Makers of ship-borne satellite antennas have to prove that a dish stays on its satellite while the ship moves. Sea trials are slow and can't be repeated, so test houses want a six-axis Stewart motion platform that stands outdoors on a flat roof, with open sky above, and moves the antenna as a deck would. It runs for hours at a time, in rain and sun, and people stay outside a fence.

The maker is a small machine builder. It can pay for no more than one small dedicated tool for this product, and two people assemble each machine with a hoist.

| Need | Target or limit |
|---|---|
| Payload | 500 kg, centre of gravity up to 500 mm above the deck |
| Payload mountings | M12 on a 320 mm circle, or four feet with M12 on a 900 mm square |
| Heave | ±160 mm |
| Surge, sway | ±200 mm |
| Roll / pitch / yaw | ±25° / ±20° / ±25° |
| Heave speed near mid-height | 450 mm/s |
| Continuous duty | roll ±20° every 6 s, full payload |
| Loss of power | stops and holds the payload in any pose |
| Roof | bears load along two parallel lines, 1550 mm apart |
| Footprint at rest, without cables | 4.0 x 2.1 m |
| Deck above roof at rest | 1600 mm at most |
| Mass without payload | 800 kg at most |
| Supply | 230 V, 6 kW |
| Protection | IP55 |
| Volume | 30 a year |
| Build cost | €30,000 at most |

Motions are asked one at a time; the deck's centre may shift as it tilts.

# The design

**What the legs must do**

Six legs share everything, so I size one leg and build it 180 times a year. I put the lower joints 850 mm from the centre and the upper ones 495 mm, in pairs 172 mm apart, with the upper triangle turned by 60°. With 938 mm between the joint planes a leg is 1117 mm from pin to pin, and its vertical share is 938/1117 = 0.84. The footprint stops the base from growing much. Across the roof lines it now measures 1825 mm, and 200 mm more reach at each corner would make that 2125.

A stroke of ±120 mm would lift the deck only 140 mm. With ±160 it rises 186 and sinks 198. I don't want more stroke: I estimate that from 181 mm some mixes of strokes reach a pose in which the legs no longer hold the deck. Buffers must end the travel before that.

Payload, top frame and upper joints come to about 643 kg. Level, each leg bears 643 x 9.81 / 6 / 0.84 = 1.25 kN. Tilt is harsher, because the payload stands high. My estimates are 2.3 kN at 20° of roll, 3.6 kN at 30°, and 4.9 kN in the worst mix of strokes.

**Electric, and in line**

Hydraulic legs lose on the supply. Heaving at 450 mm/s moves each leg at 378 mm/s, so with a 40 mm bore six legs take 2.9 l/s. At the 3.9 MPa that 4.9 kN asks, a valve-controlled supply draws 11 kW whatever the payload. Electric legs pay mainly for work done: heaving at 450 mm/s takes 643 x 9.81 x 0.45 / 0.9 = 3.2 kW at the motors.

A motor beside the screw would shorten the leg, but it needs a belt, pulleys and a housing for them, six times over. The deck stands 1417 mm above the roof against 1600 allowed, so I spend length instead. The motor sits on the screw's axis and drives it through a disc coupling.

The screw is 25 mm with a 6 mm lead. At 4500 rpm that gives 450 mm/s in the leg and 450/0.84 = 536 mm/s of heave. A lead of 5 would land at 447, just short. A lead of 10 would leave 1.8 kN of rated force, less than the 2.3 kN at 20° of roll. With 6, a 1 kW motor of 3.18 N m gives 3.18 x 0.9 x 2π / 0.006 = 3.0 kN rated, and 9.0 kN at its peak torque.

The cost aim decides here. Standing at 4.9 kN continuously would ask 5.2 N m, which is a larger motor and drive, six times. I keep the 1 kW motor, let it pass through such poses on its overload, and hand any load that stands for 2 s to the brake. The brake's 9 N m holds 9 x 2π / 0.006 / 0.9 = 10.5 kN, because the screw's friction helps it.

**Taking thrust past the motor**

A motor's own bearings can't take leg loads. Two 7303 B angular contact bearings hold the screw. The payload's thrust goes from their outer rings into the motor mount's spigot, then down four stainless tie rods to the lower yoke. The open cage leaves the motor in free air and its plugs within reach. When a leg pulls at 9.0 kN, each rod's thread relief of 6.2 mm sees 2250 N / 30 mm² = 75 MPa. Soft 303 yields at about 190, and the nuts' preload and a 19 kN stop have yet to be added to the sum.

The barrel is a 75 mm square aluminium extrusion with a 63 mm bore. Its die is my one dedicated tool: keyways, switch slots and screw ports come with the profile, on some 81 m a year, and only the ends and one face are milled. The other cylinder bodies are milled from 6061 block, since casting patterns would be further dedicated tools.

Two acetal keys stop the piston from turning with the nut. At rated torque they bear about 0.4 MPa. Since the rod can't turn, the upper yoke needs its own swivel, two 7202 B bearings inside the rod's end. Without it the platform would bind.

**Joints that swing 50°**

Ball-type rod ends are cheap, but they tilt about 15°, and the upper pins need up to 50° outward. So I use universal joints, and make all twelve alike: 360 a year of one set of pieces. Each shaft overhangs one housing on two 32006 X tapered roller bearings, and the cross pin runs in two 32004 X. The joint's centre lies 71 mm from the first bearing seat, so 4.9 kN bends the 30 mm journal to 4900 x 71 / 2651 = 131 MPa. A hard emergency stop may bring 19 kN, and with it about 510 MPa. That rules out plain C45, so shaft and pin are 42CrMo4, bought quenched and tempered; at the shaft's thickness it yields at 650 MPa. Fatigue at the journal's 0.9 mm fillet is still to be worked out. The housings are C45, milled and bored.

**Deck, base and roof**

The 900 mm square of feet sets the deck at 1060 mm square. One solid 20 mm plate of that size would weigh 176 kg, all of it moving. Instead a 20 mm spider takes the load from the bolt circle to the three pairs of joints. A hard emergency stop brings it, right beside a payload bolt, to an estimated 350 MPa, just over the 345 at which 20 mm S355 yields, so it is cut from S690QL. That leaves 690/350 = 2.0 at the same thickness, for dearer plate and preheated welds. Over the spider lies a 3 mm sheet, stiffened by ribs and a rim. Tapped 12 mm pads under the corners take the feet; two are tied to the spider by stub ribs, two by a rib and wings of the spider. The whole frame comes to about 115 kg. Risers of 8 mm lower the upper joints so that their yokes pass under the rim.

The base is a triangle of 80 x 40 x 3 mm tubes. Each pair of lower joints stands over a welded box of 6 mm plate, so vertical load drops straight to the foot and the tubes mainly tie the corners together. Below it, two 3.5 m H beams follow the roof's bearing lines. Cross beams and diagonals join them, and each corner stands where a diagonal meets a long beam. Short flats carry the webs across under the flanges, which saves coping the beam ends.

At 30 a year, sawn and laser-cut steel, welded, needs no tooling. Welding pulls frames out of shape, so the joints' screw and dowel holes are made afterwards.

**Stopping**

Full speed is allowed only within 100 mm of mid-stroke. Beyond that the drive lowers the limit, so that the leg comes to rest at 160. Switches open at 160.5, polyurethane buffers are met at 163 and are solid at about 175. With power lost at the speed limit and full payload, I estimate a stop by 172.5 mm, with 19 kN in the worst rod. This is still to be tested.

**Cables and assembly**

Motor and encoder cables loop inward between the two legs of a pair, then run over the base to a cabinet outside the fence. The twelve limit switches meet in one box on the base, so a single cable leaves for them. The top frame's earth wire and the antenna's cables hang in a loose bow that pays out as the deck moves.

Joints and legs are built on the bench, then screwed and dowelled to the base. The top frame hangs from the hoist by eye bolts in its payload holes while its joints are drawn up one at a time. A leg is changed the same way. Universal joints are greased through nipples; the bearings on the screw are sealed for life.

**Check against the brief**

- Payload: 500 kg puts an estimated 350 MPa in the spider at the hardest stop, against 690. The corners under four feet and the welds' fatigue are to be calculated, and the frame load-tested. Mountings, M12 on a 320 mm circle and on a 900 mm square: met.
- Heave +186/-198 mm; surge and sway 260 mm at mid-height: met.
- Roll 30°, pitch 27°, both with the deck's centre shifted; yaw 30° at mid-height: met.
- Heave speed 536 mm/s: met, near mid-height only.
- Rolling duty: about 2.3 kN against 3.0 kN rated; motor heating to be tested.
- Loss of power: the brakes hold 10.5 kN against 4.9 at the ends of the stroke, and against an estimated 7.9 where the hardest stop comes to rest: met for holding, with a margin of 1.3 at worst. Stopping is to be tested.
- Footprint 3.5 x 1.83 m, deck at 1417 mm: met.
- Roof lines: the long beams lie 1550 mm apart, but the cross beams and diagonals lie just as low and would touch a flat roof between them: missed until bearing strips, not in the model yet, lift the long beams.
- Mass: I book 620 kg. Adding up the pieces comes nearer 690, so the first machine gets weighed; both are under 800.
- Supply: 230 V and six 1 kW motors; the draw is to be measured. IP55: to be tested, as are the motors' heat in full sun and the ageing of the rubber seals.
- Volume: 30 a year with one dedicated tool, the barrel's die; the assembly hours of two people with a hoist are to be timed.
- Cost: not costed, so €30,000 isn't shown; parts and hours have to be priced. The small motors, direct drive, common joints and the profile barrel serve it.

Some weak spots stay open. The hardest stop exceeds the swivel bearings' static rating by about a tenth, and that of the shaft bearing next to a joint's centre by up to a fifth. Before release, either the speed limit near the ends must drop or these bearings must grow; both are also checked after such a stop. If the speed limit itself failed, the worst mixes would drive the buffers solid. That could break a leg and drop the payload, so a safety-rated monitor, with its own sensor on each leg, must cut the power to the motors themselves and let the brakes fall in when a leg runs too fast for its place in the stroke; the kind of sensor, its place and cable on the leg, and the trip speeds that still stop it short of 175 mm have to be worked out, and the six sensors add to the cost. The model that follows doesn't have this monitor, so protection against a failed speed limit is missed, and no machine may be released without it. And at full stroke a yoke passes the rim with only about 2 mm to spare, which shrinks to an estimated 0.8 mm with the buffers solid. Weld distortion can use that up, so thicker risers must hang the joints lower.

design.py (build123d, millimetres) builds the pieces and their assembly, and ends with product, the parts list, where each made piece names the folder of its shop programs. Its other words: bodies: what moves as one, the first standing still; joins: how the copies of a body hold; joints: a tree, each at 0 in the pose drawn; loops: pins that close a linkage; couples: gears, screws, belts and cables; cables: drawn only; order: each copy with the way it comes from, and how far; show: about six seconds of the product at work; yearly: how many are made in a year; spec: the ratings, loads, sizes and flows of such a product; drives: what moves each axis; tools: tool points with their payload. Part 1 of 4:

FILE: design.py
"""Six-axis Stewart motion platform, 500 kg class, with in-line servo cylinders, on its beam grillage."""

from math import cos, pi, radians, sin, tan
from typing import NamedTuple

from build123d import *


COS30, TAN30 = cos(radians(30)), tan(radians(30))
CORNERS = (0, 120, 240)  # a corner's own frame looks out along -y
SIDES = (60, 180, 300)  # side k lies between corners k and k + 1; the upper pairs stand over the sides
PITCH = {3: 0.5, 4: 0.7, 5: 0.8, 6: 1, 8: 1.25, 10: 1.5, 12: 1.75}
CLEARANCE = {3: 3.4, 4: 4.5, 5: 5.5, 6: 6.6, 8: 9, 10: 11, 12: 13.5}
TAP_DRILL = {3: 2.5, 4: 3.3, 5: 4.2, 6: 5, 8: 6.8, 10: 8.5, 12: 10.2}
FINE = 1.5  # pitch of the large fine threads
LEAD_IN = 0.5
SHIM_T = 0.5  # nominal; each shim is picked at assembly, in steps of 0.05


class Size(NamedTuple):
    """A bearing, seal or ring."""
    bore: float
    outside: float
    width: float


class Cut(NamedTuple):
    """A length of stock along x: its section, its length on the centre line and its two mitres."""
    w: float
    h: float
    wall: float
    length: float
    start: float = 0
    end: float = 0


def turn(x, y, angle, z=0):
    return Vector(x, y, z).rotate(Axis.Z, angle)


def four(x, y=None):
    """The corners of a centred rectangle, from its half sizes."""
    y = x if y is None else y
    return [(x, y), (-x, y), (-x, -y), (x, -y)]


def on_circle(diameter, count, start=0):
    return [tuple(turn(diameter / 2, 0, start + 360 * k / count))[:2] for k in range(count)]


def mirrored(points):
    """A closed outline from its right half."""
    return points + [(-x, y) for x, y in reversed(points)]


# ---- Grillage: two long beams along its x, two cross beams, and two diagonals under the base's sides
GRILLAGE_TURN = -60
BEAM_H, FLANGE_W, WEB_T, FLANGE_T, ROOT_R, BEAM_KG_M = 175, 90, 5, 8, 8, 18  # GB/T 11263, HN 175 x 90
WEB_H = 140  # a flat carries each web on to the long beam's, in place of a coped end
NEAR_BEAM, FAR_BEAM, CROSS_X = -600, 950, 1320
BEAM_SPAN, BEAM_MIDDLE = FAR_BEAM - NEAR_BEAM, (FAR_BEAM + NEAR_BEAM) / 2
DIAGONAL_X = (-NEAR_BEAM - BEAM_MIDDLE / 2) / COS30
LONG_BEAM = Cut(FLANGE_W, BEAM_H, 0, 3500)
CROSS_BEAM = Cut(FLANGE_W, BEAM_H, 0, BEAM_SPAN - FLANGE_W)
CROSS_WEB = Cut(WEB_T, WEB_H, 0, (FLANGE_W - WEB_T) / 2)
DIAGONAL_BEAM = Cut(FLANGE_W, BEAM_H, 0, CROSS_BEAM.length / COS30, 30, 30)
DIAGONAL_WEB = Cut(WEB_T, WEB_H, 0, CROSS_WEB.length / COS30, 30, 30)
ANCHOR_W, ANCHOR_D, ANCHOR_T, ANCHOR_OUT = 500, 300, 15, 72
DRAIN_D, DRAIN_Y = 30, 140  # lets rain out of the corner above
BASE_Z = BEAM_H + ANCHOR_T

# ---- Base: corner pieces are drawn from the middle of the corner's face, y running inward
CORNER_REACH, CORNER_W, CORNER_D = 1000, 290, 222
SIDE_REACH = CORNER_REACH / 2 + CORNER_W / 2 * COS30
TUBE_W, TUBE_H, TUBE_GAP, TUBE_R = 80, 40, 60, 5
TUBE_WALL, VENT_D = 3, 4  # each tube is vented underneath, for the weld's gas and for damp
PLATE_T, SKIRT_H, FOOT_T = 6, 100, 12
TUBE_Z = BASE_Z + FOOT_T + SKIRT_H + TUBE_H / 2
BASE_TOP = TUBE_Z + TUBE_H / 2
OUTER_REACH = SIDE_REACH - TUBE_W / 2
INNER_REACH = OUTER_REACH - TUBE_W - TUBE_GAP
BRACE_REACH, SPACER_X = 250, 265
FOOT_TONGUE, FOOT_LUG_X, FOOT_LUG_Y = 60, 250, 88
FOOT_BOLTS = [(78, -33), (232, 106), (-232, 106), (-78, -33)]
FOOT_WINDOW_D, FOOT_WINDOW_Y = 150, 112  # opens the corner to its drain
PAD_T, PAD_D, PAD_BEVEL = 12, 140, 8


def corner_half(depth):
    """Half the width of a corner, so far in from its face."""
    return CORNER_W / 2 + depth * TAN30


def to_corner(reach, face):
    """How far a line along a side, at that reach, runs from its middle to a plane across the corner."""
    return (face - reach / 2) / COS30


OUTER_TUBE = Cut(TUBE_W, TUBE_H, TUBE_WALL, 2 * to_corner(OUTER_REACH, CORNER_REACH - PLATE_T), -30, 30)
INNER_TUBE = Cut(TUBE_W, TUBE_H, TUBE_WALL, 2 * INNER_REACH / TAN30, 60, -60)
BRACE_TUBE = Cut(TUBE_W, TUBE_H, TUBE_WALL, 2 * to_corner(BRACE_REACH, INNER_REACH - TUBE_W / 2), -30, 30)
SPACER_TUBE = Cut(TUBE_W, TUBE_H, TUBE_WALL, TUBE_GAP)
CORNER_FRONT = Cut(PLATE_T, SKIRT_H + TUBE_H, 0, 2 * corner_half(PLATE_T / 2), -30, 30)
CORNER_BACK = Cut(PLATE_T, SKIRT_H, 0, 2 * corner_half(CORNER_D - PLATE_T / 2), -30, 30)
CORNER_SIDE = Cut(PLATE_T, SKIRT_H, 0, (CORNER_D - 2 * PLATE_T) / COS30, 30, 30)
CORNER_SIDE_X = to_corner(SIDE_REACH - PLATE_T / 2, CORNER_REACH - CORNER_D / 2)
FOOT_OUTLINE = mirrored([(corner_half(-FOOT_TONGUE), -FOOT_TONGUE), (corner_half(FOOT_LUG_Y), FOOT_LUG_Y), (FOOT_LUG_X, FOOT_LUG_Y),
                         (FOOT_LUG_X, (FOOT_LUG_X - CORNER_W / 2) / TAN30), (corner_half(CORNER_D), CORNER_D)])
PAD_OUTLINE = mirrored([(corner_half(0), 0), (corner_half(PAD_D), PAD_D)])

# ---- Where the twelve joints stand
LOW_REACH, UP_REACH, PAIR, JOINT_RISE = 850, 495, 172, 938
AXIS_H = 47  # from a pad to the joint's axis
LOW_Z = BASE_TOP + PAD_T + AXIS_H
UP_Z = LOW_Z + JOINT_RISE
LEG_L = (turn(-PAIR / 2, -UP_REACH, SIDES[0], JOINT_RISE) - Vector(PAIR / 2, -LOW_REACH, 0)).length  # pin to pin, at mid-stroke

# ---- Universal joint: the housing is drawn from its inner face, z along the shaft, the foot toward -y
HOUSING_START, HOUSING_W, CROWN, CROWN_BEVEL = 62, 86, 42, 22  # the start is measured from the joint's centre
HOUSING_FOOT_W, HOUSING_FOOT_T = 120, 14
SOLE_W, SOLE_DEPTH, SOLE_R = 42, 2, 12  # the foot is relieved between its screws, so that it can't rock
CROWN_RELIEF = 8  # lets the rod swing in as far as any mix of strokes asks
SHAFT_SEAL = Size(38, 55, 7)  # DIN 3760; pressed in flush with its lip outward, so that spent grease leaves and rain stays out
SHAFT_BEARING, SHAFT_CUP_W, SHAFT_ABUTMENT = Size(30, 55, 17), 13, 49  # ISO 355, 32006 X
CUP_PRESS = 0.02  # N7, so that a reversing load finds no play at a bearing's cup
SHAFT_SEAT = SHAFT_BEARING.outside - CUP_PRESS
SHAFT_NUT = Size(30, 45, 7)  # DIN 981, KM6
SEAL_GAP, HOUSING_SHOULDER_W, CAP_SPIGOT = 2, 16, 3  # both cups bear on the shoulder between them
HOUSING_SHOULDER = SHAFT_SEAL.width + SEAL_GAP + SHAFT_BEARING.width
BEARING_ZS = (HOUSING_SHOULDER - SHAFT_BEARING.width, HOUSING_SHOULDER + HOUSING_SHOULDER_W)
SHAFT_NUT_Z = BEARING_ZS[1] + SHAFT_BEARING.width
HOUSING_L = SHAFT_NUT_Z + CAP_SPIGOT
NIPPLE_THREAD, NIPPLE_TAP, GREASE_WAY_D = 5.5, 7, 2.5  # DIN 71412, M6; feeds waterproof EP 2 grease between each pair of bearings
NIPPLE_Z = HOUSING_SHOULDER + HOUSING_SHOULDER_W / 2
FOOT_SCREW_X, FOOT_SCREW_SPAN, DOWEL_D, DOWEL_L = 52, 40, 8, 24  # a dowel is driven in until it is flush with the foot
DOWEL_SEAT, DOWEL_FIT, DOWEL_PLAY = 7.97, 8.02, 8.2  # pressed into the pad; one dowel locates the housing, the other only clocks it
HOUSING_SCREWS = [(x, HOUSING_L / 2 + z) for x, z in four(FOOT_SCREW_X, FOOT_SCREW_SPAN / 2)]
HOUSING_DOWELS = [(x, HOUSING_L / 2) for x in (FOOT_SCREW_X, -FOOT_SCREW_X)]
HOUSING_OUTLINE = mirrored([(HOUSING_FOOT_W / 2, -AXIS_H), (HOUSING_FOOT_W / 2, HOUSING_FOOT_T - AXIS_H), (HOUSING_W / 2, HOUSING_FOOT_T - AXIS_H),
                            (HOUSING_W / 2, CROWN - CROWN_BEVEL), (HOUSING_W / 2 - CROWN_BEVEL, CROWN)])
HOUSING_INSIDE = [(SHAFT_SEAT, 0, 1), (SHAFT_SEAT, HOUSING_SHOULDER), (SHAFT_ABUTMENT, HOUSING_SHOULDER), (SHAFT_ABUTMENT, BEARING_ZS[1]),
                  (SHAFT_SEAT, BEARING_ZS[1]), (SHAFT_SEAT, HOUSING_L, 1)]
CAP_D, CAP_T, CAP_BOSS_D, CAP_H, CAP_ROOM_D, CAP_ROOM_H = 82, 6, 54, 12, 48, 9
CAP_SCREWS, CAP_TAP = on_circle(68, 4, 45), 12
CAP_OUTSIDE = [(SHAFT_SEAT - 0.08, -CAP_SPIGOT, LEAD_IN), (SHAFT_SEAT - 0.08, 0), (CAP_D, 0, 0.3), (CAP_D, CAP_T, LEAD_IN), (CAP_BOSS_D, CAP_T), (CAP_BOSS_D, CAP_H, 1.5)]
CAP_INSIDE = [(CAP_ROOM_D, -CAP_SPIGOT, 0.3), (CAP_ROOM_D, CAP_ROOM_H)]
KNUCKLE_D, KNUCKLE_W, KNUCKLE_END, KNUCKLE_LAND = 68, 48, 33, 14  # the shaft's head, coned both ways and flatted, is drawn from the joint's centre
SHAFT_END = HOUSING_START + SHAFT_NUT_Z + SHAFT_NUT.width + 2
SHAFT_RELIEF = (27.7, HOUSING_START + SHAFT_NUT_Z - 3, 3)  # diameter, place, width
SHAFT_SHOULDER, SHOULDER_R = HOUSING_START + BEARING_ZS[0], 0.9  # the fillet lies under the cone's edge of 1
KNUCKLE_OUTSIDE = [(KNUCKLE_D, -KNUCKLE_END, KNUCKLE_END - KNUCKLE_LAND), (KNUCKLE_D, KNUCKLE_LAND)]
SHAFT_NOSE_D, SHAFT_NOSE_L = 34.9, 4.5  # DIN 3760 lead-in of 19 deg, polished and greased; it opens the seal's lip
SHAFT_OUTSIDE = [(SHAFT_SEAL.bore, KNUCKLE_LAND + (KNUCKLE_D - SHAFT_SEAL.bore) / 2), (SHAFT_SEAL.bore, SHAFT_SHOULDER - SHAFT_NOSE_L),
                 (SHAFT_NOSE_D, SHAFT_SHOULDER), (SHAFT_BEARING.bore, SHAFT_SHOULDER), (SHAFT_BEARING.bore, SHAFT_END, 1.2)]
PIN_BEARING, PIN_CUP_W, PIN_ABUTMENT = Size(20, 42, 15), 12, 37  # ISO 355, 32004 X
PIN_SEAT = PIN_BEARING.outside - CUP_PRESS
KNUCKLE_SHOULDER_W = 5  # parts the two cups, with room for both cages
PIN_SHOULDER = KNUCKLE_SHOULDER_W / 2 + PIN_BEARING.width
EAR_R, EAR_T, EAR_GAP, EAR_BORE = 25, 12, 50, 28
EAR_OUT = EAR_GAP / 2 + EAR_T
PIN_SEAL = Size(EAR_BORE, PIN_BEARING.outside, 6)  # flush and lip outward, like the shaft's
PIN_D, PIN_NOSE_D, PIN_NOSE_L = EAR_BORE - 0.02, 25.3, 3  # DIN 3760 lead-in of 24 deg on pin and cap, which still abuts the cones on 25
PIN_SHIM = Size(PIN_BEARING.bore, 25, SHIM_T)  # picked for the cross bearings' preload
PIN_HEAD_D, PIN_HEAD_T, PIN_END, PIN_TAP = 48, 4, 32, 16  # pin and cap are drawn from the joint's centre
PIN_SCREW_SPAN = 37  # two screws hold the pin's head to its ear, against turning and end float
PIN_SCREWS = on_circle(PIN_SCREW_SPAN, 2, 90)
PIN_CAP_D, PIN_CAP_GAP = 36, 0.5  # the cap floats in the other ear, so that the ears aren't drawn together
PIN_OUTSIDE = [(PIN_HEAD_D, -EAR_OUT - PIN_HEAD_T, LEAD_IN), (PIN_HEAD_D, -EAR_OUT), (PIN_D, -EAR_OUT), (PIN_D, -PIN_SHOULDER - PIN_NOSE_L),
               (PIN_NOSE_D, -PIN_SHOULDER), (PIN_BEARING.bore, -PIN_SHOULDER), (PIN_BEARING.bore, PIN_END, 1)]
PIN_CAP_OUTSIDE = [(PIN_NOSE_D, PIN_SHOULDER + SHIM_T), (PIN_D, PIN_SHOULDER + SHIM_T + PIN_NOSE_L), (PIN_D, EAR_OUT + PIN_CAP_GAP),
                   (PIN_CAP_D, EAR_OUT + PIN_CAP_GAP), (PIN_CAP_D, EAR_OUT + PIN_HEAD_T, 0.8)]
PIN_CAP_INSIDE = [(PIN_BEARING.bore + 0.04, PIN_SHOULDER + SHIM_T, 0.3), (PIN_BEARING.bore + 0.04, PIN_END)]

# ---- Cylinder: heights run up the leg from the lower pin, x lies along that pin, -y is the outer face
# From mid-stroke: the stroke ends at 160, the switches open at 160.5, and the buffers are met at 163 and are solid at 175.
# No mix of the six strokes collides or folds up to there; the first singular pose lies at 181
STROKE, LEAD = 320, 6
CAGE_W, CAGE_R, CAGE_PLATE_Z, CAGE_PLATE_T = 100, 6, 52, 14
CAGE_Z = CAGE_PLATE_Z + CAGE_PLATE_T
TIE_D, TIE_L, TIE_END, TIE_AF, TIE_FLAT_Z, TIE_FLAT_L = 12, 173, 14, 10, 8, 12
TIES = four(42.5)
TIE_TAIL = CAGE_PLATE_T + 11
TIE_RELIEF = (6.2, 2)  # diameter, width
TIE_OUTSIDE = [(8, -TIE_TAIL, 1), (8, 0), (TIE_D, 0, 0.3), (TIE_D, TIE_L, 0.3), (8, TIE_L), (8, TIE_L + TIE_END, 1)]
MOUNT_Z, MOUNT_L, MOUNT_FLOOR, MOUNT_BORE, MOUNT_SPIGOT = CAGE_Z + TIE_L, 47, 12, 41, 21.5
MOTOR_W, MOTOR_L, MOTOR_FLANGE_T, MOTOR_COVER_L = 80, 165, 10, 36
MOTOR_PILOT, MOTOR_SHAFT_D, MOTOR_SHAFT_L, MOTOR_KEY = 70, 19, 35, 6  # the 80 mm servo flange
MOTOR_SCREWS, MOUNT_SCREWS = on_circle(90, 4, 45), on_circle(58, 4)
MOTOR_TAP, MOUNT_TAP, TIE_TAP = 13, 16, 17
LABEL_W, LABEL_H, LABEL_T, LABEL_Z = 60, 32, 0.5, 29  # the rating plate on the mount's outer face
SOCKET_ZS, SOCKET_D, SOCKET_H, SOCKET_BASE_T = (172, 90), (22, 18), 16, 4  # power, encoder
PLUG_RISE, PLUG_TAILS = 38, (66, 54)
COUPLING_D, COUPLING_L, COUPLING_Z = 40, 50, 11  # from the motor's face
CLAMP_X, CLAMP_IN = 14, 6  # a port lies in line with each of its clamp screws, off the axis and in from the ends
MOUNT_PORT_Z, BLOCK_PORT_Z = COUPLING_Z + CLAMP_IN, COUPLING_Z + COUPLING_L - CLAMP_IN - MOUNT_L
SCREW_BEARING = Size(17, 47, 14)  # 7303 B
SCREW_NUT = Size(17, 28, 5)  # DIN 981, KM3
THRUST_SHIM = Size(37, 47, SHIM_T)  # DIN 988; picked so that the mount's spigot nips the outer rings
THRUST_Z = MOUNT_SPIGOT + SHIM_T
BLOCK_Z, BLOCK_L, BLOCK_LIP, BLOCK_LIP_D = MOUNT_Z + MOUNT_L, 90, 4, 40  # the bearing housing
BLOCK_SEAT = THRUST_Z + 2 * SCREW_BEARING.width
BLOCK_COUNTERBORE, COUNTERBORE_D, BLOCK_HOLE_D = 28, 14, 8.5
BARREL_Z, BARREL_L, BARREL_W, BARREL_R = BLOCK_Z + BLOCK_L, 450, 75, 5
BORE, BARREL_TAP = 63, 22  # the profile's bore is drawn to H11
BARREL_SCREWS = four(56.5 / 2)  # ISO 15552, size 63
# A gasket closes each end of the barrel, inside its slots and screw ports. It lies in a recess and is squeezed by a fifth;
# the four corners land on metal and take the screws' load
SEAL, RECESS_D, RECESS_DEPTH = Size(BORE + 2, BARREL_W, 1), BARREL_W + 2, 0.8
PEG_D, PEG_L, PEG_DEPTH, PEG_ROOM = 4, 12, 7.5, 6  # two dowels set the barrel's bore in line with the screw
PEG_SEAT, PEG_FIT, PEG_PLAY, PEG_DRILL, PEG_RUN_OUT = 3.97, 4.02, 4.1, 3.8, 2  # pressed into the housing; one locates, one clocks
PEGS = [(20, 32), (-32, -20)]
KEYWAY_W, KEYWAY_REACH = 8, 35  # two, facing each other
SLOT_X, SLOT_D, SLOT_DEPTH, SLOT_MOUTH = 13, 4.3, 2.6, 3  # C slots for 4 mm switches
FLUTE_X, FLUTE_W, FLUTE_DEPTH = 26, 2, 1
POCKET_L, POCKET_W, POCKET_DEPTH = 34, 5, 5  # a switch drops into its slot here, half way up the barrel
STRAP_Z, STRAP_W, STRAP_T, STRAP_HEAD = 12, 3.6, 1.2, 6  # a cable tie holds the switches' lead to the barrel's foot
HEAD_Z, HEAD_T, HEAD_SPIGOT, HEAD_COUNTERBORE = BARREL_Z + BARREL_L, 12, 18, 8
ROD_D, ROD_BORE, ROD_L = 45, 32, 460  # the bore is drilled true to the outside and honed
WIPER, PASSAGE_D = Size(ROD_D, 55, 7), ROD_D + 1  # DIN ISO 6195 wiper
BUSH = Size(ROD_D + 0.06, 50, 20)  # ISO 3547, as pressed; its PTFE lining runs dry, at 0.15 MPa and 0.45 m/s
BUSH_Z = HEAD_T - WIPER.width - BUSH.width
BUFFER = Size(48, 60, 36)  # polyurethane, 92 Shore A, with room to squeeze by a third, which takes 85 J and 15 kN
COLLAR_D, COLLAR_EDGE, HEAD_COLLAR_H = BUFFER.bore + 1, 0.8, 5  # each buffer is stretched over a collar
# The housing's collar also stops the ball nut's tail, and keeps water off the bearings: the moat round it has a drain
BLOCK_FLOOR, BLOCK_BORE, BLOCK_COLLAR_H, BLOCK_COLLAR_BORE = BLOCK_SEAT + BLOCK_LIP, BORE + 0.2, 10, 28
BLOCK_COLLAR_TOP, BLOCK_RECESS = BLOCK_FLOOR + BLOCK_COLLAR_H, BLOCK_SEAT + 2
OUTLET_D, OUTLET_THREAD, OUTLET_BORE = 12, 5, 8  # M12 x 1.5 drains in the inner face, which is the low one; the leg breathes by them too
MOUNT_OUTLET_Z, BLOCK_OUTLET_Z = 10, BLOCK_FLOOR + 6.5
MOUNT_INSIDE = [(MOTOR_PILOT, 0, LEAD_IN), (MOTOR_PILOT, MOUNT_L - MOUNT_FLOOR), (MOUNT_BORE, MOUNT_L - MOUNT_FLOOR), (MOUNT_BORE, MOUNT_L + MOUNT_SPIGOT)]
BLOCK_INSIDE = [(SCREW_BEARING.outside, 0, LEAD_IN), (SCREW_BEARING.outside, BLOCK_SEAT), (BLOCK_LIP_D, BLOCK_SEAT), (BLOCK_LIP_D, BLOCK_RECESS),
                (BLOCK_COLLAR_BORE, BLOCK_RECESS), (BLOCK_COLLAR_BORE, BLOCK_COLLAR_TOP), (COLLAR_D, BLOCK_COLLAR_TOP, COLLAR_EDGE), (COLLAR_D, BLOCK_FLOOR),
                (BLOCK_BORE, BLOCK_FLOOR), (BLOCK_BORE, BLOCK_L, LEAD_IN)]
BARREL_INSIDE = [(BORE, RECESS_DEPTH, LEAD_IN), (BORE, BARREL_L - RECESS_DEPTH, LEAD_IN)]
HEAD_END = -HEAD_SPIGOT - HEAD_COLLAR_H
HEAD_OUTSIDE = [(COLLAR_D, HEAD_END, COLLAR_EDGE), (COLLAR_D, -HEAD_SPIGOT), (BORE - 0.15, -HEAD_SPIGOT, 1), (BORE - 0.15, 0)]
HEAD_INSIDE = [(PASSAGE_D, HEAD_END), (PASSAGE_D, BUSH_Z), (BUSH.outside, BUSH_Z), (BUSH.outside, BUSH_Z + BUSH.width, LEAD_IN),
               (WIPER.outside, BUSH_Z + BUSH.width), (WIPER.outside, HEAD_T, LEAD_IN)]

# ---- Screw, piston and swivel
SCREW_D, SCREW_Z, SCREW_L = 25, BLOCK_Z + BLOCK_SEAT, 473  # from the bearing shoulder to the tip's shoulder
DRIVE_D, DRIVE_START, DRIVE_END, DRIVE_KEY, DRIVE_KEY_L = 14, -35, -59, 5, 16  # DIN 6885 key
# The screw's tip turns in a bearing inside the tip bush, which only slides in the rod; snap rings without lugs hold both rings
TIP_BEARING, TIP_SHAFT_RING, TIP_BORE_RING = Size(10, 19, 5), Size(9.5, 12.1, 1), Size(16.1, 19.6, 1)  # 61800, SW 10, SB 19
TIP_SHOULDER_D, TIP_LIP_D, TIP_GROOVE_W = 12.5, 17, 1.1
TIP_BUSH_Z, TIP_SEAT, TIP_L = 1, 4, 13  # from the end of the balls' track
TIP_GROOVE_Z = TIP_SEAT + TIP_BEARING.width
NUT_D, NUT_L, NOSE_D, NOSE_L = 43, 40, 36, 17
NUT_TAIL, NUT_AF = 14, 36  # flats below the piston hold the nut while the rod is tightened on its nose
PISTON_D, PISTON_L, PISTON_FLOOR, PISTON_HOLE_Z = 62, 70, 46, 27  # the rod stands on the floor of a socket
BAND, BAND_Z = Size(59.85, BORE - 0.15, 12), 3
MAGNET_L, MAGNET_W, MAGNET_T, MAGNET_Z, MAGNET_SEAT = 25, 5, 3, 52, 23.5  # a bar under the switches' slot, with its south pole outward
MAGNET_POCKET_W = MAGNET_W + 1
KEY_L, KEY_Z, KEY_SEAT, KEY_PLAY = 44, 39, 27, 0.4  # two keys bear 0.4 MPa at rated torque; the play outlasts the extruded keyway's 0.15
KEY_W = KEYWAY_W - KEY_PLAY
GREASE_GROOVE = (PISTON_D - 2, PISTON_HOLE_Z - 1.5, 3)  # leads grease from the nut's way round to both keys
AIR_D, AIR_HOLES = 4, on_circle(51.5, 4, 45)  # air passes the piston, so both its sides breathe
ROD_VENT_D, ROD_VENT_Z = 6, PISTON_L - PISTON_FLOOR + 5  # the rod breathes into the barrel, below the bush even at full stroke
TIP_AIR_D, TIP_AIR_HOLES = 2.5, on_circle(26, 8)
PISTON_OUTSIDE = [(PISTON_D, 0, LEAD_IN), (PISTON_D, PISTON_L, LEAD_IN)]
PISTON_INSIDE = [(NUT_D + 0.05, 0, LEAD_IN), (NUT_D + 0.05, NUT_L), (NOSE_D + 0.2, NUT_L), (NOSE_D + 0.2, PISTON_FLOOR),
                 (ROD_D + 0.1, PISTON_FLOOR), (ROD_D + 0.1, PISTON_L, LEAD_IN)]
TIP_BUSH_OUTSIDE = [(ROD_BORE - 0.2, TIP_BUSH_Z, LEAD_IN), (ROD_BORE - 0.2, TIP_L, LEAD_IN)]
TIP_BUSH_INSIDE = [(TIP_LIP_D, TIP_BUSH_Z), (TIP_LIP_D, TIP_SEAT), (TIP_BEARING.outside - 0.04, TIP_SEAT), (TIP_BEARING.outside - 0.04, TIP_L, LEAD_IN)]
SWIVEL_BEARING = Size(15, 35, 11)  # two 7202 B back to back, each good for 17 kN of thrust
SWIVEL_W = 2 * SWIVEL_BEARING.width
RING_D, RING_THREAD, RING_SPIGOT, RING_T, RING_AF = 38, 8, 11, 16, 41
ROD_FLAT_L, ROD_FLAT_Z = 16, ROD_L - 28  # for a second 41 spanner; they never reach the wiper
BRIDGE_Z, BRIDGE_T, BOSS_D = 42, 13, 22  # the upper yoke is drawn from the upper pin, and hangs below it
BRIDGE_BEVEL, BRIDGE_WAIST, SCALLOP_R = 9, 34, 20  # the bridge is bevelled to pass the deck's rim, and scalloped to pass the shaft's neck
SWIVEL_SEAL = Size(BOSS_D, 32, 7)  # DIN 3760; flush with the ring's top, so that no rain stands on it
ROD_END = BRIDGE_Z + BRIDGE_T + 1 + RING_T
BOSS_END = ROD_END + RING_SPIGOT
STEM_THREAD_D, STEM_THREAD_L, STEM_HEAD_D, STEM_HEAD_T, STEM_AF = 14, 24, 24, 4, 19
STEM_TAP = STEM_THREAD_L + 2 * FINE
STEM_DRILL = STEM_TAP + 3 * FINE
ROD_THREAD_L, RELIEF_W = 13, 3
ROD_SEAT = ROD_L - RING_SPIGOT - SWIVEL_W
ROD_OUTSIDE = [(ROD_D - 0.06, 0, LEAD_IN), (ROD_D - 0.06, ROD_L, 0.8)]
ROD_MOUTH_D, ROD_TRACK_Z, ROD_TRACK_LEAD = 33.5, 47, 3  # the tip bush's track starts above the vents
ROD_INSIDE = [(NOSE_D, 0), (NOSE_D, ROD_THREAD_L + RELIEF_W), (ROD_MOUTH_D, ROD_THREAD_L + RELIEF_W), (ROD_MOUTH_D, ROD_TRACK_Z - ROD_TRACK_LEAD),
              (ROD_BORE, ROD_TRACK_Z), (ROD_BORE, ROD_SEAT), (SWIVEL_BEARING.outside, ROD_SEAT), (SWIVEL_BEARING.outside, ROD_L - RING_SPIGOT),
              (RING_D, ROD_L - RING_SPIGOT), (RING_D, ROD_L)]
RING_GAP = 0.4  # the collar stays off the rod's end, so that the spigot holds the bearings
RING_OUTSIDE = [(SWIVEL_BEARING.outside - 0.2, -RING_SPIGOT, 0.3), (SWIVEL_BEARING.outside - 0.2, -RING_THREAD), (RING_D, -RING_THREAD, 1), (RING_D, RING_GAP),
                (ROD_D - 0.2, RING_GAP), (ROD_D - 0.2, RING_T, LEAD_IN)]
RING_INSIDE = [(30, -RING_SPIGOT), (30, -RING_THREAD), (BOSS_D + 1, -RING_THREAD), (BOSS_D + 1, RING_T - SWIVEL_SEAL.width),
               (SWIVEL_SEAL.outside, RING_T - SWIVEL_SEAL.width), (SWIVEL_SEAL.outside, RING_T, LEAD_IN)]
RING_RELIEF = (35.7, RING_GAP - RELIEF_W, RELIEF_W)
STEM_RELIEF = (11.7, SWIVEL_W - 1, RELIEF_W)
STEM_OUTSIDE = [(STEM_HEAD_D, -STEM_HEAD_T, 0.3), (STEM_HEAD_D, 0), (SWIVEL_BEARING.bore, 0), (SWIVEL_BEARING.bore, STEM_RELIEF[1] - LEAD_IN),
                (STEM_THREAD_D, STEM_RELIEF[1]), (STEM_THREAD_D, SWIVEL_W + STEM_THREAD_L, 1.2)]
ROD_Z = LEG_L - ROD_END - ROD_L
PISTON_Z = ROD_Z - PISTON_FLOOR
GREASE_PORT_Z = round(PISTON_Z + PISTON_HOLE_Z - BARREL_Z)  # with the breather out, a gun reaches the nut here at mid-stroke
SWITCH_D, SWITCH_L, SWITCH_SENSOR = 4.2, 26, 9  # its sensor lies so far in from its tip; the two tips point apart
OVERTRAVEL, SWITCH_WINDOW = 0.5, 32  # a switch opens so far past the stroke, and the magnet holds it open well beyond the solid buffer
MAGNET_MIDDLE, SWITCH_REACH = PISTON_Z + MAGNET_Z, STROKE / 2 + OVERTRAVEL + SWITCH_WINDOW / 2 + SWITCH_SENSOR
SWITCH_ZS = (MAGNET_MIDDLE - SWITCH_REACH, MAGNET_MIDDLE + SWITCH_REACH - SWITCH_L)

# ---- Top frame
DECK_W, DECK_R, DECK_TURN, EDGE_H = 1060, 50, 30, 40
DECK_T = 3
TOP_PAD_W, TOP_PAD_D, TOP_PAD_REACH, SPIDER_T = 400, 90, 400, 20
RISER_W, RISER_D, RISER_T = 310, 70, 8  # hangs each pair of joints so low that their yokes swing clear under the rim
RISER_REACH, RISER_HOLE_D = UP_REACH - HOUSING_START - HOUSING_L / 2, 10
SPIDER_TAP, SPIDER_DRILL, SPIDER_REAM = 15, 17, 13  # the joints' holes are cut once the frame is welded, and stop short of the deck
DECK_Z = UP_Z + AXIS_H + RISER_T + SPIDER_T
DECK_TOP = DECK_Z + DECK_T
HUB_D, HUB_BORE, ARM_W, ARM_R = 420, 200, 240, 25
PAYLOAD_CIRCLE = 320
PAYLOAD_HOLES = on_circle(PAYLOAD_CIRCLE, 12)
# Four ribs run from rim to rim, halved into each other and notched under the spider; two lie along the deck's x
RIB_T, RIB_H, RIB_L, RIB_PLAY = 8, EDGE_H - DECK_T, DECK_W - 2 * DECK_T, 0.2
HUB_RIB_YS, ARM_RIB_X, PAD_RIB_X = (-190, 190), -330, 385
HUB_RIB_NOTCHES, ARM_RIB_NOTCHES, PAD_RIB_NOTCHES = [(-446, -354), (-99, 252)], [(-121, 121)], [(-295, -259), (259, 295)]  # from, to
# A tapped pad under each corner takes a payload's foot. Two stand on the pad rib, two on stubs that run out from the spider
CORNER_PAD_IN, CORNER_PAD_OUT, CORNER_PAD_T, PAYLOAD_FOOT = PAD_RIB_X + RIB_T / 2, RIB_L / 2, 12, 450
STUB_T, STUB_START = 20, HUB_RIB_YS[1] + RIB_T / 2
STUB_X = -CORNER_PAD_IN + STUB_T / 2
# Two of the spider's pads have a wing that runs along the rim to the pad rib, so that the deck's sheet carries no foot's load
WING_L, WING_W, WING_END = 360, 100, PAD_RIB_X - RIB_T / 2
TOP_EARTH, TOP_EARTH_TURN, EARTH_TAP = (230, -125), -90, 10
CLIP_REACH, CLIP_OFFSET, CLIP_H = 55, 11, 4  # a clip takes the hanging earth wire's pull off its lug
TOP_CLIP = tuple(Vector(TOP_EARTH) + turn(CLIP_REACH, CLIP_OFFSET, TOP_EARTH_TURN))[:2]


def pad_holes(pattern, start, way):
    """Where two housings' holes fall on a pad: their inner faces stand at y = start, and they run along way."""
    return [(side * PAIR / 2 + x, start + way * z) for side in (-1, 1) for x, z in pattern]


BASE_PAD_TAPS, BASE_PAD_DOWELS = (pad_holes(p, CORNER_REACH - LOW_REACH - HOUSING_START, -1) for p in (HOUSING_SCREWS, HOUSING_DOWELS))
SPIDER_TAPS, SPIDER_DOWELS = ([tuple(turn(x, y, side))[:2] for side in SIDES for x, y in pad_holes(p, HOUSING_START - UP_REACH, 1)] for p in (HOUSING_SCREWS, HOUSING_DOWELS))

# ---- Junction box of the limit switches
BOX_L, BOX_W, BOX_H, BOX_R, BOX_FLOOR, BOX_WALL = 114, 74, 32, 6, 4, 8
ROOM_L, ROOM_W, ROOM_R = BOX_L - 2 * BOX_WALL, BOX_W - 2 * BOX_WALL, 10
BOX_FOOT_L, BOX_PAD_L, BOX_PAD_T, BASE_EARTH = 138, 200, 8, (85, -27)
BOARD_L, BOARD_W, BOARD_T, BOARD_R, BOARD_Z, POST_D = 72, 46, 1.6, 2, 12, 8
BOARD_SCREWS, LID_SCREWS, BOX_SCREWS = four(31.5, 18.5), four(52, 32), four(63, 27)  # no screw passes the gasket or the floor
BOARD_TAP, LID_TAP, LID_T = 7, 10, 5
REBATE_W, REBATE_H, GASKET_T = 3.5, 2, 3  # the lid lands on the wall, with the foam squeezed by a third
GLAND_D, GLAND_Z, GLAND_END_Y, GLAND_SIDE_X = 12, 17, 10, 22
# Where each gland stands and the way it looks: legs 1 to 6, then the outlet to the cabinet
GLANDS = [((BOX_L / 2, -GLAND_END_Y), (1, 0)), ((BOX_L / 2, GLAND_END_Y), (1, 0)), ((GLAND_SIDE_X, BOX_W / 2), (0, 1)), ((-GLAND_SIDE_X, BOX_W / 2), (0, 1)),
          ((-BOX_L / 2, GLAND_END_Y), (-1, 0)), ((-BOX_L / 2, -GLAND_END_Y), (-1, 0)), ((0, BOX_W / 2), (0, 1))]
TERMINALS = [(x - wx * (abs(x) - BOARD_L / 2 + 1), y - wy * (abs(y) - BOARD_W / 2 + 1)) for (x, y), (wx, wy) in GLANDS]  # their mouths, at the board's edge

# ---- The customer's antenna, drawn from the deck's centre; it looks along its own +y
ANTENNA_TURN, ELEVATION, ELEVATION_Z = -35, 49, 590
ANTENNA_FOOT_D, ANTENNA_FOOT_T, PULLEY_D, PULLEY_T, TABLE_D, TABLE_T = 360, 12, 230, 32, 440, 14
TABLE_Z = ANTENNA_FOOT_T + PULLEY_T
TABLE_TOP = TABLE_Z + TABLE_T
ANTENNA_BOLTS = on_circle(PAYLOAD_CIRCLE, 4, -ANTENNA_TURN)
DISH_D, DISH_DEPTH, DISH_BACK, DISH_WALL, CRADLE_W = 880, 115, 40, 5, 420
COLUMN_Y, COLUMN_W, ROLL_Y, ROLL_Z = -150, 60, -235, 450
KNEE, NECK = Vector(0, COLUMN_Y, 290), Vector(0, ROLL_Y + 25, 375)  # the column leans back between them
FORK_T, FORK_HUB_D, HUB_COVER_D, HUB_COVER_T = 25, 70, 100, 8
CHEEK_L, ROLL_D, ROLL_L, ROLL_PLATE_T = 185, 72, 90, 12
GUIDE_X, GUIDE_Y, GUIDE_D, GUIDE_R, GUIDE_H = 140, 40, 16, 22, 45  # a waveguide's bend on the turntable
ELEVATION_PULLEY_D, BELT_W = 180, 12


# ======== Features that many pieces share

UP, DOWN = (Align.CENTER, Align.CENTER, Align.MIN), (Align.CENTER, Align.CENTER, Align.MAX)


def contour(corners, inside=False):
    """Points (diameter, z) of a turned face from its corners; a corner's third number is its chamfer."""
    beyond = 1e3 if inside else 0
    run = [(beyond, corners[0][1]), *corners, (beyond, corners[-1][1])]
    points = []
    for before, (d, z, *chamfer), after in zip(run, run[1:], run[2:]):
        for other in (before, after) if chamfer else ():
            step = Vector((other[0] - d) / 2, other[1] - z).normalized() * chamfer[0]
            points.append((d + 2 * step.X, z + step.Y))
        points += [] if chamfer else [(d, z)]
    return points


def half_section(points):
    """The face between the axis and these (diameter, z) points, to be revolved."""
    with BuildSketch(Plane.XZ) as section:
        Polygon((0, points[0][1]), *[(d / 2, z) for d, z in points], (0, points[-1][1]), align=None)
    return section.sketch


def outside(corners):
    return half_section(contour(corners))


def inside(corners):
    return half_section(contour(corners, inside=True))


def groove(diameter, z, width, to=200):
    """The half section of a groove from its root outward, or from to inward."""
    with BuildSketch(Plane.XZ) as section:
        with Locations(((diameter + to) / 4, z + width / 2)):
            Rectangle(abs(to - diameter) / 2, width)
    return section.sketch


def drill(diameter, depth):
    Cylinder(diameter / 2, depth, align=DOWN, mode=Mode.SUBTRACT)


def drill_depth(size, depth):
    """How deep the tap drill goes for a blind thread."""
    return depth + 3 * PITCH[size]


def blind_tap(size, depth):
    drill(size, depth)
    drill(TAP_DRILL[size], drill_depth(size, depth))


def countersink(size, depth):
    """A clearance hole for an ISO 10642 screw."""
    drill(CLEARANCE[size], depth)
    Cone(0, 1.12 * size, 1.12 * size, align=DOWN, mode=Mode.SUBTRACT)


def dowel_hole(diameter, depth, dowel=DOWEL_D):
    drill(diameter, depth)
    Cone(0, dowel / 2 + LEAD_IN, dowel / 2 + LEAD_IN, align=DOWN, mode=Mode.SUBTRACT)


def grease_way(depth):
    blind_tap(6, NIPPLE_TAP)
    drill(GREASE_WAY_D, depth)


def facing(origin, normal):
    return Location(Plane(origin, z_dir=normal))


def spanner_flats(across, diameter, z, length):
    with Locations(*[(side * (across + diameter) / 2, 0, z) for side in (1, -1)]):
        Box(diameter, diameter, length, align=UP, mode=Mode.SUBTRACT)


def saw_ends(cut):
    split(bisect_by=Plane((-cut.length / 2, 0, 0), z_dir=turn(1, 0, -cut.start)))
    split(bisect_by=Plane((cut.length / 2, 0, 0), z_dir=turn(-1, 0, -cut.end)))


def make_cut(cut):
    """A sawn flat or tube."""
    with BuildPart() as bar:
        with BuildSketch(Plane.YZ):
            if cut.wall:
                RectangleRounded(cut.w, cut.h, TUBE_R)
                RectangleRounded(cut.w - 2 * cut.wall, cut.h - 2 * cut.wall, TUBE_R - cut.wall, mode=Mode.SUBTRACT)
            else:
                Rectangle(cut.w, cut.h)
        extrude(amount=cut.length / 2 + cut.w, both=True)
        saw_ends(cut)
        if cut.wall:
            with Locations(facing((0, 0, -cut.h / 2), (0, 0, -1))):
                drill(VENT_D, cut.wall)
    return bar.part


def make_ring(size):
    with BuildPart() as ring:
        Cylinder(size.outside / 2, size.width, align=UP)
        Hole(size.bore / 2)
    return ring.part


# ======== Grillage and base

def make_beam(cut):
    """A rolled beam, which the stockholder saws to length."""
    with BuildPart() as beam:
        with BuildSketch(Plane.YZ):
            Rectangle(cut.w, cut.h)
            with GridLocations(cut.w + WEB_T, 0, 2, 1):
                RectangleRounded(cut.w, cut.h - 2 * FLANGE_T, ROOT_R, mode=Mode.SUBTRACT)
        extrude(amount=cut.length / 2 + cut.w, both=True)
        saw_ends(cut)
    return beam.part


def make_cross_web():
    return make_cut(CROSS_WEB)


def make_diagonal_web():
    return make_cut(DIAGONAL_WEB)


def make_anchor_plate():
    with BuildPart() as plate:
        with BuildSketch():
            with Locations((0, ANCHOR_D / 2 - ANCHOR_OUT)):
                RectangleRounded(ANCHOR_W, ANCHOR_D, 3)
        extrude(amount=ANCHOR_T)
        with Locations((0, DRAIN_Y)):
            Hole(DRAIN_D / 2)
        with Locations(*FOOT_BOLTS):
            Hole(10 / 2)
    return plate.part


def make_foot_plate():
    with BuildPart() as plate:
        with BuildSketch():
            Polygon(*FOOT_OUTLINE, align=None)
        extrude(amount=FOOT_T)
        with Locations((0, FOOT_WINDOW_Y)):
            Hole(FOOT_WINDOW_D / 2)
        with Locations(*FOOT_BOLTS):
            Hole(CLEARANCE[10] / 2)
    return plate.part


def make_corner_front():
    return make_cut(CORNER_FRONT)


def make_corner_side():
    return make_cut(CORNER_SIDE)


def make_corner_back():
    return make_cut(CORNER_BACK)


def make_outer_tube():
    return make_cut(OUTER_TUBE)


def make_inner_tube():
    return make_cut(INNER_TUBE)


def make_brace_tube():
    return make_cut(BRACE_TUBE)


def make_spacer_tube():
    return make_cut(SPACER_TUBE)


def make_base_pad():
    with BuildPart() as pad:
        with BuildSketch():
            Polygon(*PAD_OUTLINE, align=None)
        extrude(amount=PAD_T)
        chamfer(pad.edges().group_by(Axis.Z)[-1].sort_by(Axis.Y)[:3], PAD_BEVEL)
        with Locations(*BASE_PAD_TAPS):
            Hole(8 / 2)
        with Locations(Plane.XY.offset(PAD_T)), Locations(*BASE_PAD_DOWELS):
            dowel_hole(DOWEL_SEAT, PAD_T)
    return pad.part


def make_box_pad():
    """Gives the junction box's screws and the base's earth screw more thread than the tube's wall could."""
    with BuildPart() as pad:
        with BuildSketch():
            RectangleRounded(BOX_PAD_L, BOX_W, BOX_R)
        extrude(amount=BOX_PAD_T)
        with Locations(*BOX_SCREWS):
            Hole(4 / 2)
        with Locations(BASE_EARTH):
            Hole(6 / 2)
    return pad.part


# ======== Top frame

def make_deck():
    with BuildPart() as deck:
        with BuildSketch():
            RectangleRounded(DECK_W, DECK_W, DECK_R)
            with Locations(*PAYLOAD_HOLES, *four(PAYLOAD_FOOT)):
                Circle(CLEARANCE[12] / 2, mode=Mode.SUBTRACT)
        extrude(amount=DECK_T)
    return deck.part


def make_rim():
    """A quarter of the deck's edge, from the middle of one side to the middle of the next."""
    with BuildPart() as rim:
        with BuildSketch():
            RectangleRounded(DECK_W, DECK_W, DECK_R)
            RectangleRounded(DECK_W - 2 * DECK_T, DECK_W - 2 * DECK_T, DECK_R - DECK_T, mode=Mode.SUBTRACT)
            Rectangle(DECK_W, DECK_W, align=(Align.MIN, Align.MIN), mode=Mode.INTERSECT)
        extrude(amount=DECK_T - EDGE_H)
    return rim.part


def make_spider():
    """One plate under the deck takes the payload from its bolt circle out to the three pairs of joints."""
    with BuildPart() as spider:
        with BuildSketch() as plan:
            Circle(HUB_D / 2)
            with Locations(*around(SIDES, TOP_PAD_REACH / 2, 0)):
                Rectangle(ARM_W, TOP_PAD_REACH)
            with Locations(*around(SIDES, TOP_PAD_REACH, 0)):
                RectangleRounded(TOP_PAD_W, TOP_PAD_D, 3)
            arms = plan.edges().filter_by(GeomType.LINE).sort_by_distance((0, 0, 0))[:2 * len(SIDES)]
            fillet(arms.vertices(), ARM_R)
            wings = [Rot(0, 0, DECK_TURN) * Pos(WING_END - WING_L / 2, side * (RIB_L - WING_W) / 2) for side in (1, -1)]
            with Locations(*wings):
                Rectangle(WING_L, WING_W)
            fillet([plan.vertices().sort_by_distance(wing.position)[0] for wing in wings], ARM_R)
            Circle(HUB_BORE / 2, mode=Mode.SUBTRACT)
        extrude(amount=SPIDER_T)
        with Locations(*PAYLOAD_HOLES):
            Hole(12 / 2)
        with Locations(*[facing((x, y, 0), (0, 0, -1)) for x, y in SPIDER_TAPS]):
            drill(8, SPIDER_TAP)
            drill(TAP_DRILL[8], SPIDER_DRILL)
        with Locations(*[facing((x, y, 0), (0, 0, -1)) for x, y in SPIDER_DOWELS]):
            dowel_hole(DOWEL_SEAT, SPIDER_REAM)
        with Locations(*[facing((x, y, 0), (0, 0, -1)) for x, y in (TOP_EARTH, TOP_CLIP)]):
            blind_tap(6, EARTH_TAP)
    return spider.part


def make_riser():
    """Screws and dowels pass clear through it into the spider."""
    with BuildPart() as riser:
        with BuildSketch():
            RectangleRounded(RISER_W, RISER_D, 3)
            with Locations(*pad_holes(HOUSING_SCREWS + HOUSING_DOWELS, -HOUSING_L / 2, 1)):
                Circle(RISER_HOLE_D / 2, mode=Mode.SUBTRACT)
        extrude(amount=RISER_T)
    return riser.part

def make_rib(notches, crossings, slot_top):
    """y = 0 is the edge under the deck; the halving slots run down from slot_top."""
    with BuildPart() as rib:
        with BuildSketch():
            Rectangle(RIB_L, RIB_H, align=(Align.CENTER, Align.MAX))
            for start, end in notches:
                with Locations((start, 0)):
                    Rectangle(end - start, SPIDER_T, align=(Align.MIN, Align.MAX), mode=Mode.SUBTRACT)
            with Locations(*[(x, slot_top) for x in crossings]):
                Rectangle(RIB_T + RIB_PLAY, RIB_H / 2, align=(Align.CENTER, Align.MAX), mode=Mode.SUBTRACT)
        extrude(amount=RIB_T)
    return rib.part


def make_hub_rib():
    return make_rib(HUB_RIB_NOTCHES, (ARM_RIB_X, PAD_RIB_X), -RIB_H / 2)


def make_arm_rib():
    return make_rib(ARM_RIB_NOTCHES, HUB_RIB_YS, 0)


def make_pad_rib():
    return make_rib(PAD_RIB_NOTCHES, HUB_RIB_YS, 0)


def make_stub_rib():
    """It runs from a hub rib to the rim, and is notched under the end of the spider's pad."""
    with BuildPart() as rib:
        with BuildSketch():
            with Locations((STUB_START, 0)):
                Rectangle(CORNER_PAD_OUT - STUB_START, RIB_H, align=(Align.MIN, Align.MAX))
            Rectangle(TOP_PAD_W, SPIDER_T, align=(Align.CENTER, Align.MAX), mode=Mode.SUBTRACT)
        extrude(amount=STUB_T)
    return rib.part


def make_corner_pad():
    """Drawn from the deck's centre; it fills the rim's corner."""
    with BuildPart() as pad:
        with BuildSketch():
            RectangleRounded(RIB_L, RIB_L, DECK_R - DECK_T)
            with Locations((CORNER_PAD_IN, CORNER_PAD_IN)):
                Rectangle(DECK_W, DECK_W, align=(Align.MIN, Align.MIN), mode=Mode.INTERSECT)
        extrude(amount=CORNER_PAD_T)
        with Locations((PAYLOAD_FOOT, PAYLOAD_FOOT)):
            Hole(12 / 2)
    return pad.part


# ======== Universal joint

def housing_section():
    with BuildSketch() as section:
        Polygon(*HOUSING_OUTLINE, align=None)
        with Locations((0, SOLE_DEPTH - SOLE_R - AXIS_H)):
            SlotCenterToCenter(SOLE_W, 2 * SOLE_R, mode=Mode.SUBTRACT)
    return section.sketch


def make_joint_housing():
    with BuildPart() as housing:
        extrude(housing_section(), amount=HOUSING_L)
        chamfer(housing.edges().group_by(Axis.Z)[0].sort_by(Axis.Y)[-3:], CROWN_RELIEF)
        revolve(inside(HOUSING_INSIDE), Axis.Z, mode=Mode.SUBTRACT)
        with Locations(Plane.XY.offset(HOUSING_L)), Locations(*CAP_SCREWS):
            blind_tap(5, CAP_TAP)
        with Locations(*[facing((x, HOUSING_FOOT_T - AXIS_H, z), (0, 1, 0)) for x, z in HOUSING_SCREWS]):
            drill(CLEARANCE[8], HOUSING_FOOT_T)
        for (x, z), diameter in zip(HOUSING_DOWELS, (DOWEL_FIT, DOWEL_PLAY)):
            with Locations(facing((x, HOUSING_FOOT_T - AXIS_H, z), (0, 1, 0))):
                dowel_hole(diameter, HOUSING_FOOT_T)
        with Locations(facing((0, CROWN, NIPPLE_Z), (0, 1, 0))):
            grease_way(CROWN)
    return housing.part


def make_joint_shaft():
    with BuildPart() as shaft:
        revolve(outside(KNUCKLE_OUTSIDE + SHAFT_OUTSIDE), Axis.Z)
        Box(KNUCKLE_W, 2 * KNUCKLE_D, 3 * SHAFT_END, mode=Mode.INTERSECT)
        shoulder = shaft.faces().filter_by(Plane.XY).sort_by(Axis.Z)[1]
        fillet(shoulder.inner_wires().edges(), SHOULDER_R)
        revolve(groove(*SHAFT_RELIEF), Axis.Z, mode=Mode.SUBTRACT)
        with BuildSketch(Plane.XY):
            half = PIN_SEAT / 2
            Polygon(*mirrored([(KNUCKLE_W / 2, 0), (KNUCKLE_W / 2, half + LEAD_IN), (KNUCKLE_W / 2 - LEAD_IN, half),
                               (KNUCKLE_SHOULDER_W / 2, half), (KNUCKLE_SHOULDER_W / 2, PIN_ABUTMENT / 2)]), align=None)
        revolve(axis=Axis.X, mode=Mode.SUBTRACT)
        with Locations(facing((0, 0, -KNUCKLE_END), (0, 0, -1))):
            grease_way(KNUCKLE_END)
    return shaft.part


def make_joint_cap():
    with BuildPart() as cap:
        revolve(outside(CAP_OUTSIDE), Axis.Z)
        revolve(inside(CAP_INSIDE), Axis.Z, mode=Mode.SUBTRACT)
        with Locations(Plane.XY.offset(CAP_T)), Locations(*CAP_SCREWS):
            countersink(5, CAP_T)
    return cap.part


def make_cross_pin():
    with BuildPart() as pin:
        revolve(outside(PIN_OUTSIDE), Axis.Z)
        with Locations((0, 0, PIN_END)):
            blind_tap(8, PIN_TAP)
        with Locations(*[facing((x, y, -EAR_OUT - PIN_HEAD_T), (0, 0, -1)) for x, y in PIN_SCREWS]):
            countersink(4, PIN_HEAD_T)
    return pin.part


def make_pin_cap():
    """Its screw draws it down on the pin's end, so that only the shim's preload reaches the cross bearings."""
    with BuildPart() as cap:
        revolve(outside(PIN_CAP_OUTSIDE), Axis.Z)
        revolve(inside(PIN_CAP_INSIDE), Axis.Z, mode=Mode.SUBTRACT)
        with Locations((0, 0, EAR_OUT + PIN_HEAD_T)):
            countersink(8, EAR_T)
    return cap.part


# ======== Cylinder

def ear_outline(reach):
    """An ear seen along its pin: round about the pin, and straight to z = reach."""
    with BuildSketch(Plane.YZ) as ear:
        Circle(EAR_R)
        with Locations((0, reach / 2)):
            Rectangle(2 * EAR_R, abs(reach))
    return ear.sketch


def ear_bore():
    """The half section of the pin's bore through both ears, with its lead-ins."""
    with BuildSketch(Plane.XY) as bore:
        Polygon(*mirrored([(EAR_OUT, 0), (EAR_OUT, EAR_BORE / 2 + LEAD_IN), (EAR_OUT - LEAD_IN, EAR_BORE / 2)]), align=None)
    return bore.sketch


def tap_the_ear():
    """For the screws of the pin's head, in the ear at -x."""
    with Locations(*[facing((-EAR_OUT, y, z), (-1, 0, 0)) for z, y in PIN_SCREWS]):
        drill(4, EAR_T)


def make_lower_yoke():
    with BuildPart() as yoke:
        extrude(ear_outline(CAGE_PLATE_Z), amount=EAR_OUT, both=True)
        extrude(ear_outline(CAGE_PLATE_Z), amount=EAR_GAP / 2, both=True, mode=Mode.SUBTRACT)
        with BuildSketch(Plane.XY.offset(CAGE_PLATE_Z)):
            RectangleRounded(CAGE_W, CAGE_W, CAGE_R)
            with Locations(*TIES):
                Circle(BLOCK_HOLE_D / 2, mode=Mode.SUBTRACT)
        extrude(amount=CAGE_PLATE_T)
        revolve(ear_bore(), Axis.X, mode=Mode.SUBTRACT)
        tap_the_ear()
    return yoke.part


def make_upper_yoke():
    with BuildPart() as yoke:
        extrude(ear_outline(-BRIDGE_Z - BRIDGE_T), amount=EAR_OUT, both=True)
        chamfer(yoke.edges().filter_by(Axis.Y).group_by(Axis.Z)[0], BRIDGE_BEVEL)
        extrude(ear_outline(-BRIDGE_Z), amount=EAR_GAP / 2, both=True, mode=Mode.SUBTRACT)
        with GridLocations(0, BRIDGE_WAIST + 2 * SCALLOP_R, 1, 2):
            Hole(SCALLOP_R)
        revolve(outside([(BOSS_D, -BOSS_END, 1), (BOSS_D, -BRIDGE_Z - BRIDGE_T)]), Axis.Z)
        revolve(ear_bore(), Axis.X, mode=Mode.SUBTRACT)
        tap_the_ear()
        with Locations(facing((0, 0, -BOSS_END), (0, 0, -1))):
            drill(STEM_THREAD_D, STEM_TAP)
            drill(STEM_THREAD_D - FINE, STEM_DRILL)
    return yoke.part


def make_tie_rod():
    with BuildPart() as rod:
        revolve(outside(TIE_OUTSIDE), Axis.Z)
        root, width = TIE_RELIEF
        for z in (-width, TIE_L):
            revolve(groove(root, z, width), Axis.Z, mode=Mode.SUBTRACT)
        spanner_flats(TIE_AF, TIE_D, TIE_FLAT_Z, TIE_FLAT_L)
    return rod.part


def make_motor_mount():
    """Its spigot holds the screw's bearings and takes their thrust; the bearing housing's port goes on through it."""
    with BuildPart() as mount:
        with BuildSketch():
            RectangleRounded(CAGE_W, CAGE_W, CAGE_R)
        extrude(amount=MOUNT_L)
        revolve(outside([(SCREW_BEARING.outside - 0.04, MOUNT_L), (SCREW_BEARING.outside - 0.04, MOUNT_L + MOUNT_SPIGOT, LEAD_IN)]), Axis.Z)
        revolve(inside(MOUNT_INSIDE), Axis.Z, mode=Mode.SUBTRACT)
        with Locations(Plane.XY.offset(MOUNT_L)), Locations(*MOUNT_SCREWS):
            drill(CLEARANCE[6], MOUNT_FLOOR)
        with Locations(*[facing((x, y, 0), (0, 0, -1)) for x, y in MOTOR_SCREWS]):
            blind_tap(6, MOTOR_TAP)
        with Locations(*[facing((x, y, 0), (0, 0, -1)) for x, y in TIES]):
            blind_tap(8, TIE_TAP)
        with Locations(*[facing((CLAMP_X, CAGE_W / 2, z), (0, 1, 0)) for z in (MOUNT_PORT_Z, MOUNT_L + BLOCK_PORT_Z)]):
            drill(8, CAGE_W / 2)
        with Locations(facing((0, CAGE_W / 2, MOUNT_OUTLET_Z), (0, 1, 0))):
            drill(OUTLET_D, CAGE_W / 2)
    return mount.part


def make_rating_plate():
    with BuildPart() as plate:
        with BuildSketch():
            RectangleRounded(LABEL_W, LABEL_H, 2)
        extrude(amount=LABEL_T)
    return plate.part


def make_bearing_housing():
    with BuildPart() as housing:
        with BuildSketch():
            RectangleRounded(BARREL_W, BARREL_W, BARREL_R)
        extrude(amount=BLOCK_L)
        revolve(inside(BLOCK_INSIDE), Axis.Z, mode=Mode.SUBTRACT)
        with Locations(*[facing((x, y, 0), (0, 0, -1)) for x, y in BARREL_SCREWS]):
            drill(BLOCK_HOLE_D, BLOCK_L)
            drill(COUNTERBORE_D, BLOCK_COUNTERBORE)
        with Locations(*[facing((x, y, 0), (0, 0, -1)) for x, y in MOUNT_SCREWS]):
            blind_tap(6, MOUNT_TAP)
        with Locations(facing((CLAMP_X, BARREL_W / 2, BLOCK_PORT_Z), (0, 1, 0))):
            drill(8, BARREL_W / 2)
        with Locations(facing((0, BARREL_W / 2, BLOCK_OUTLET_Z), (0, 1, 0))):
            drill(OUTLET_D, (BARREL_W - BUFFER.outside) / 2)
        with Locations(Plane.XY.offset(BLOCK_L)), Locations(*PEGS):
            dowel_hole(PEG_SEAT, PEG_DEPTH, PEG_D)
            drill(PEG_DRILL, PEG_DEPTH + PEG_RUN_OUT)
    return housing.part


def barrel_section():
    """The extruded profile: bore with two keyways, four screw ports, and two switch slots and two flutes in each face."""
    with BuildSketch() as section:
        RectangleRounded(BARREL_W, BARREL_W, BARREL_R)
        Circle(BORE / 2, mode=Mode.SUBTRACT)
        Rectangle(2 * KEYWAY_REACH, KEYWAY_W, mode=Mode.SUBTRACT)
        with Locations(*BARREL_SCREWS):
            Circle(TAP_DRILL[8] / 2, mode=Mode.SUBTRACT)
        with PolarLocations(BARREL_W / 2, 4):
            with Locations((-SLOT_DEPTH, SLOT_X), (-SLOT_DEPTH, -SLOT_X)):
                Circle(SLOT_D / 2, mode=Mode.SUBTRACT)
                Rectangle(SLOT_D, SLOT_MOUTH, align=(Align.MIN, Align.CENTER), mode=Mode.SUBTRACT)
            with Locations((0, FLUTE_X), (0, -FLUTE_X)):
                Rectangle(2 * FLUTE_DEPTH, FLUTE_W, mode=Mode.SUBTRACT)
    return section.sketch


def make_barrel():
    with BuildPart() as barrel:
        extrude(barrel_section(), amount=BARREL_L)
        with Locations((0, 0, 0), (0, 0, BARREL_L)):
            Cylinder(RECESS_D / 2, 2 * RECESS_DEPTH, mode=Mode.SUBTRACT)
        revolve(inside(BARREL_INSIDE), Axis.Z, mode=Mode.SUBTRACT)
        for (x, y), diameter in zip(PEGS, (PEG_FIT, PEG_PLAY)):
            with Locations(facing((x, y, 0), (0, 0, -1))):
                dowel_hole(diameter, PEG_ROOM, PEG_D)
                drill(PEG_DRILL, PEG_ROOM + PEG_RUN_OUT)
        for z, way in ((0, -1), (BARREL_L, 1)):
            with Locations(*[facing((x, y, z), (0, 0, way)) for x, y in BARREL_SCREWS]):
                drill(8, BARREL_TAP)
        with Locations(facing((0, BARREL_W / 2, GREASE_PORT_Z), (0, 1, 0))):
            drill(8, BARREL_W / 2)
        with BuildSketch(Plane.XZ.offset(-BARREL_W / 2)):
            with Locations((SLOT_X, BARREL_L / 2)):
                SlotOverall(POCKET_L, POCKET_W, rotation=90)
        extrude(amount=POCKET_DEPTH, mode=Mode.SUBTRACT)
    return barrel.part


def make_barrel_gasket():
    """Drawn as cut; it is notched round screws and dowels."""
    with BuildPart() as gasket:
        add(make_ring(SEAL))
        for holes, diameter in ((BARREL_SCREWS, BLOCK_HOLE_D), (PEGS, PEG_D + 0.2)):
            with Locations(*holes):
                Hole(diameter / 2)
    return gasket.part
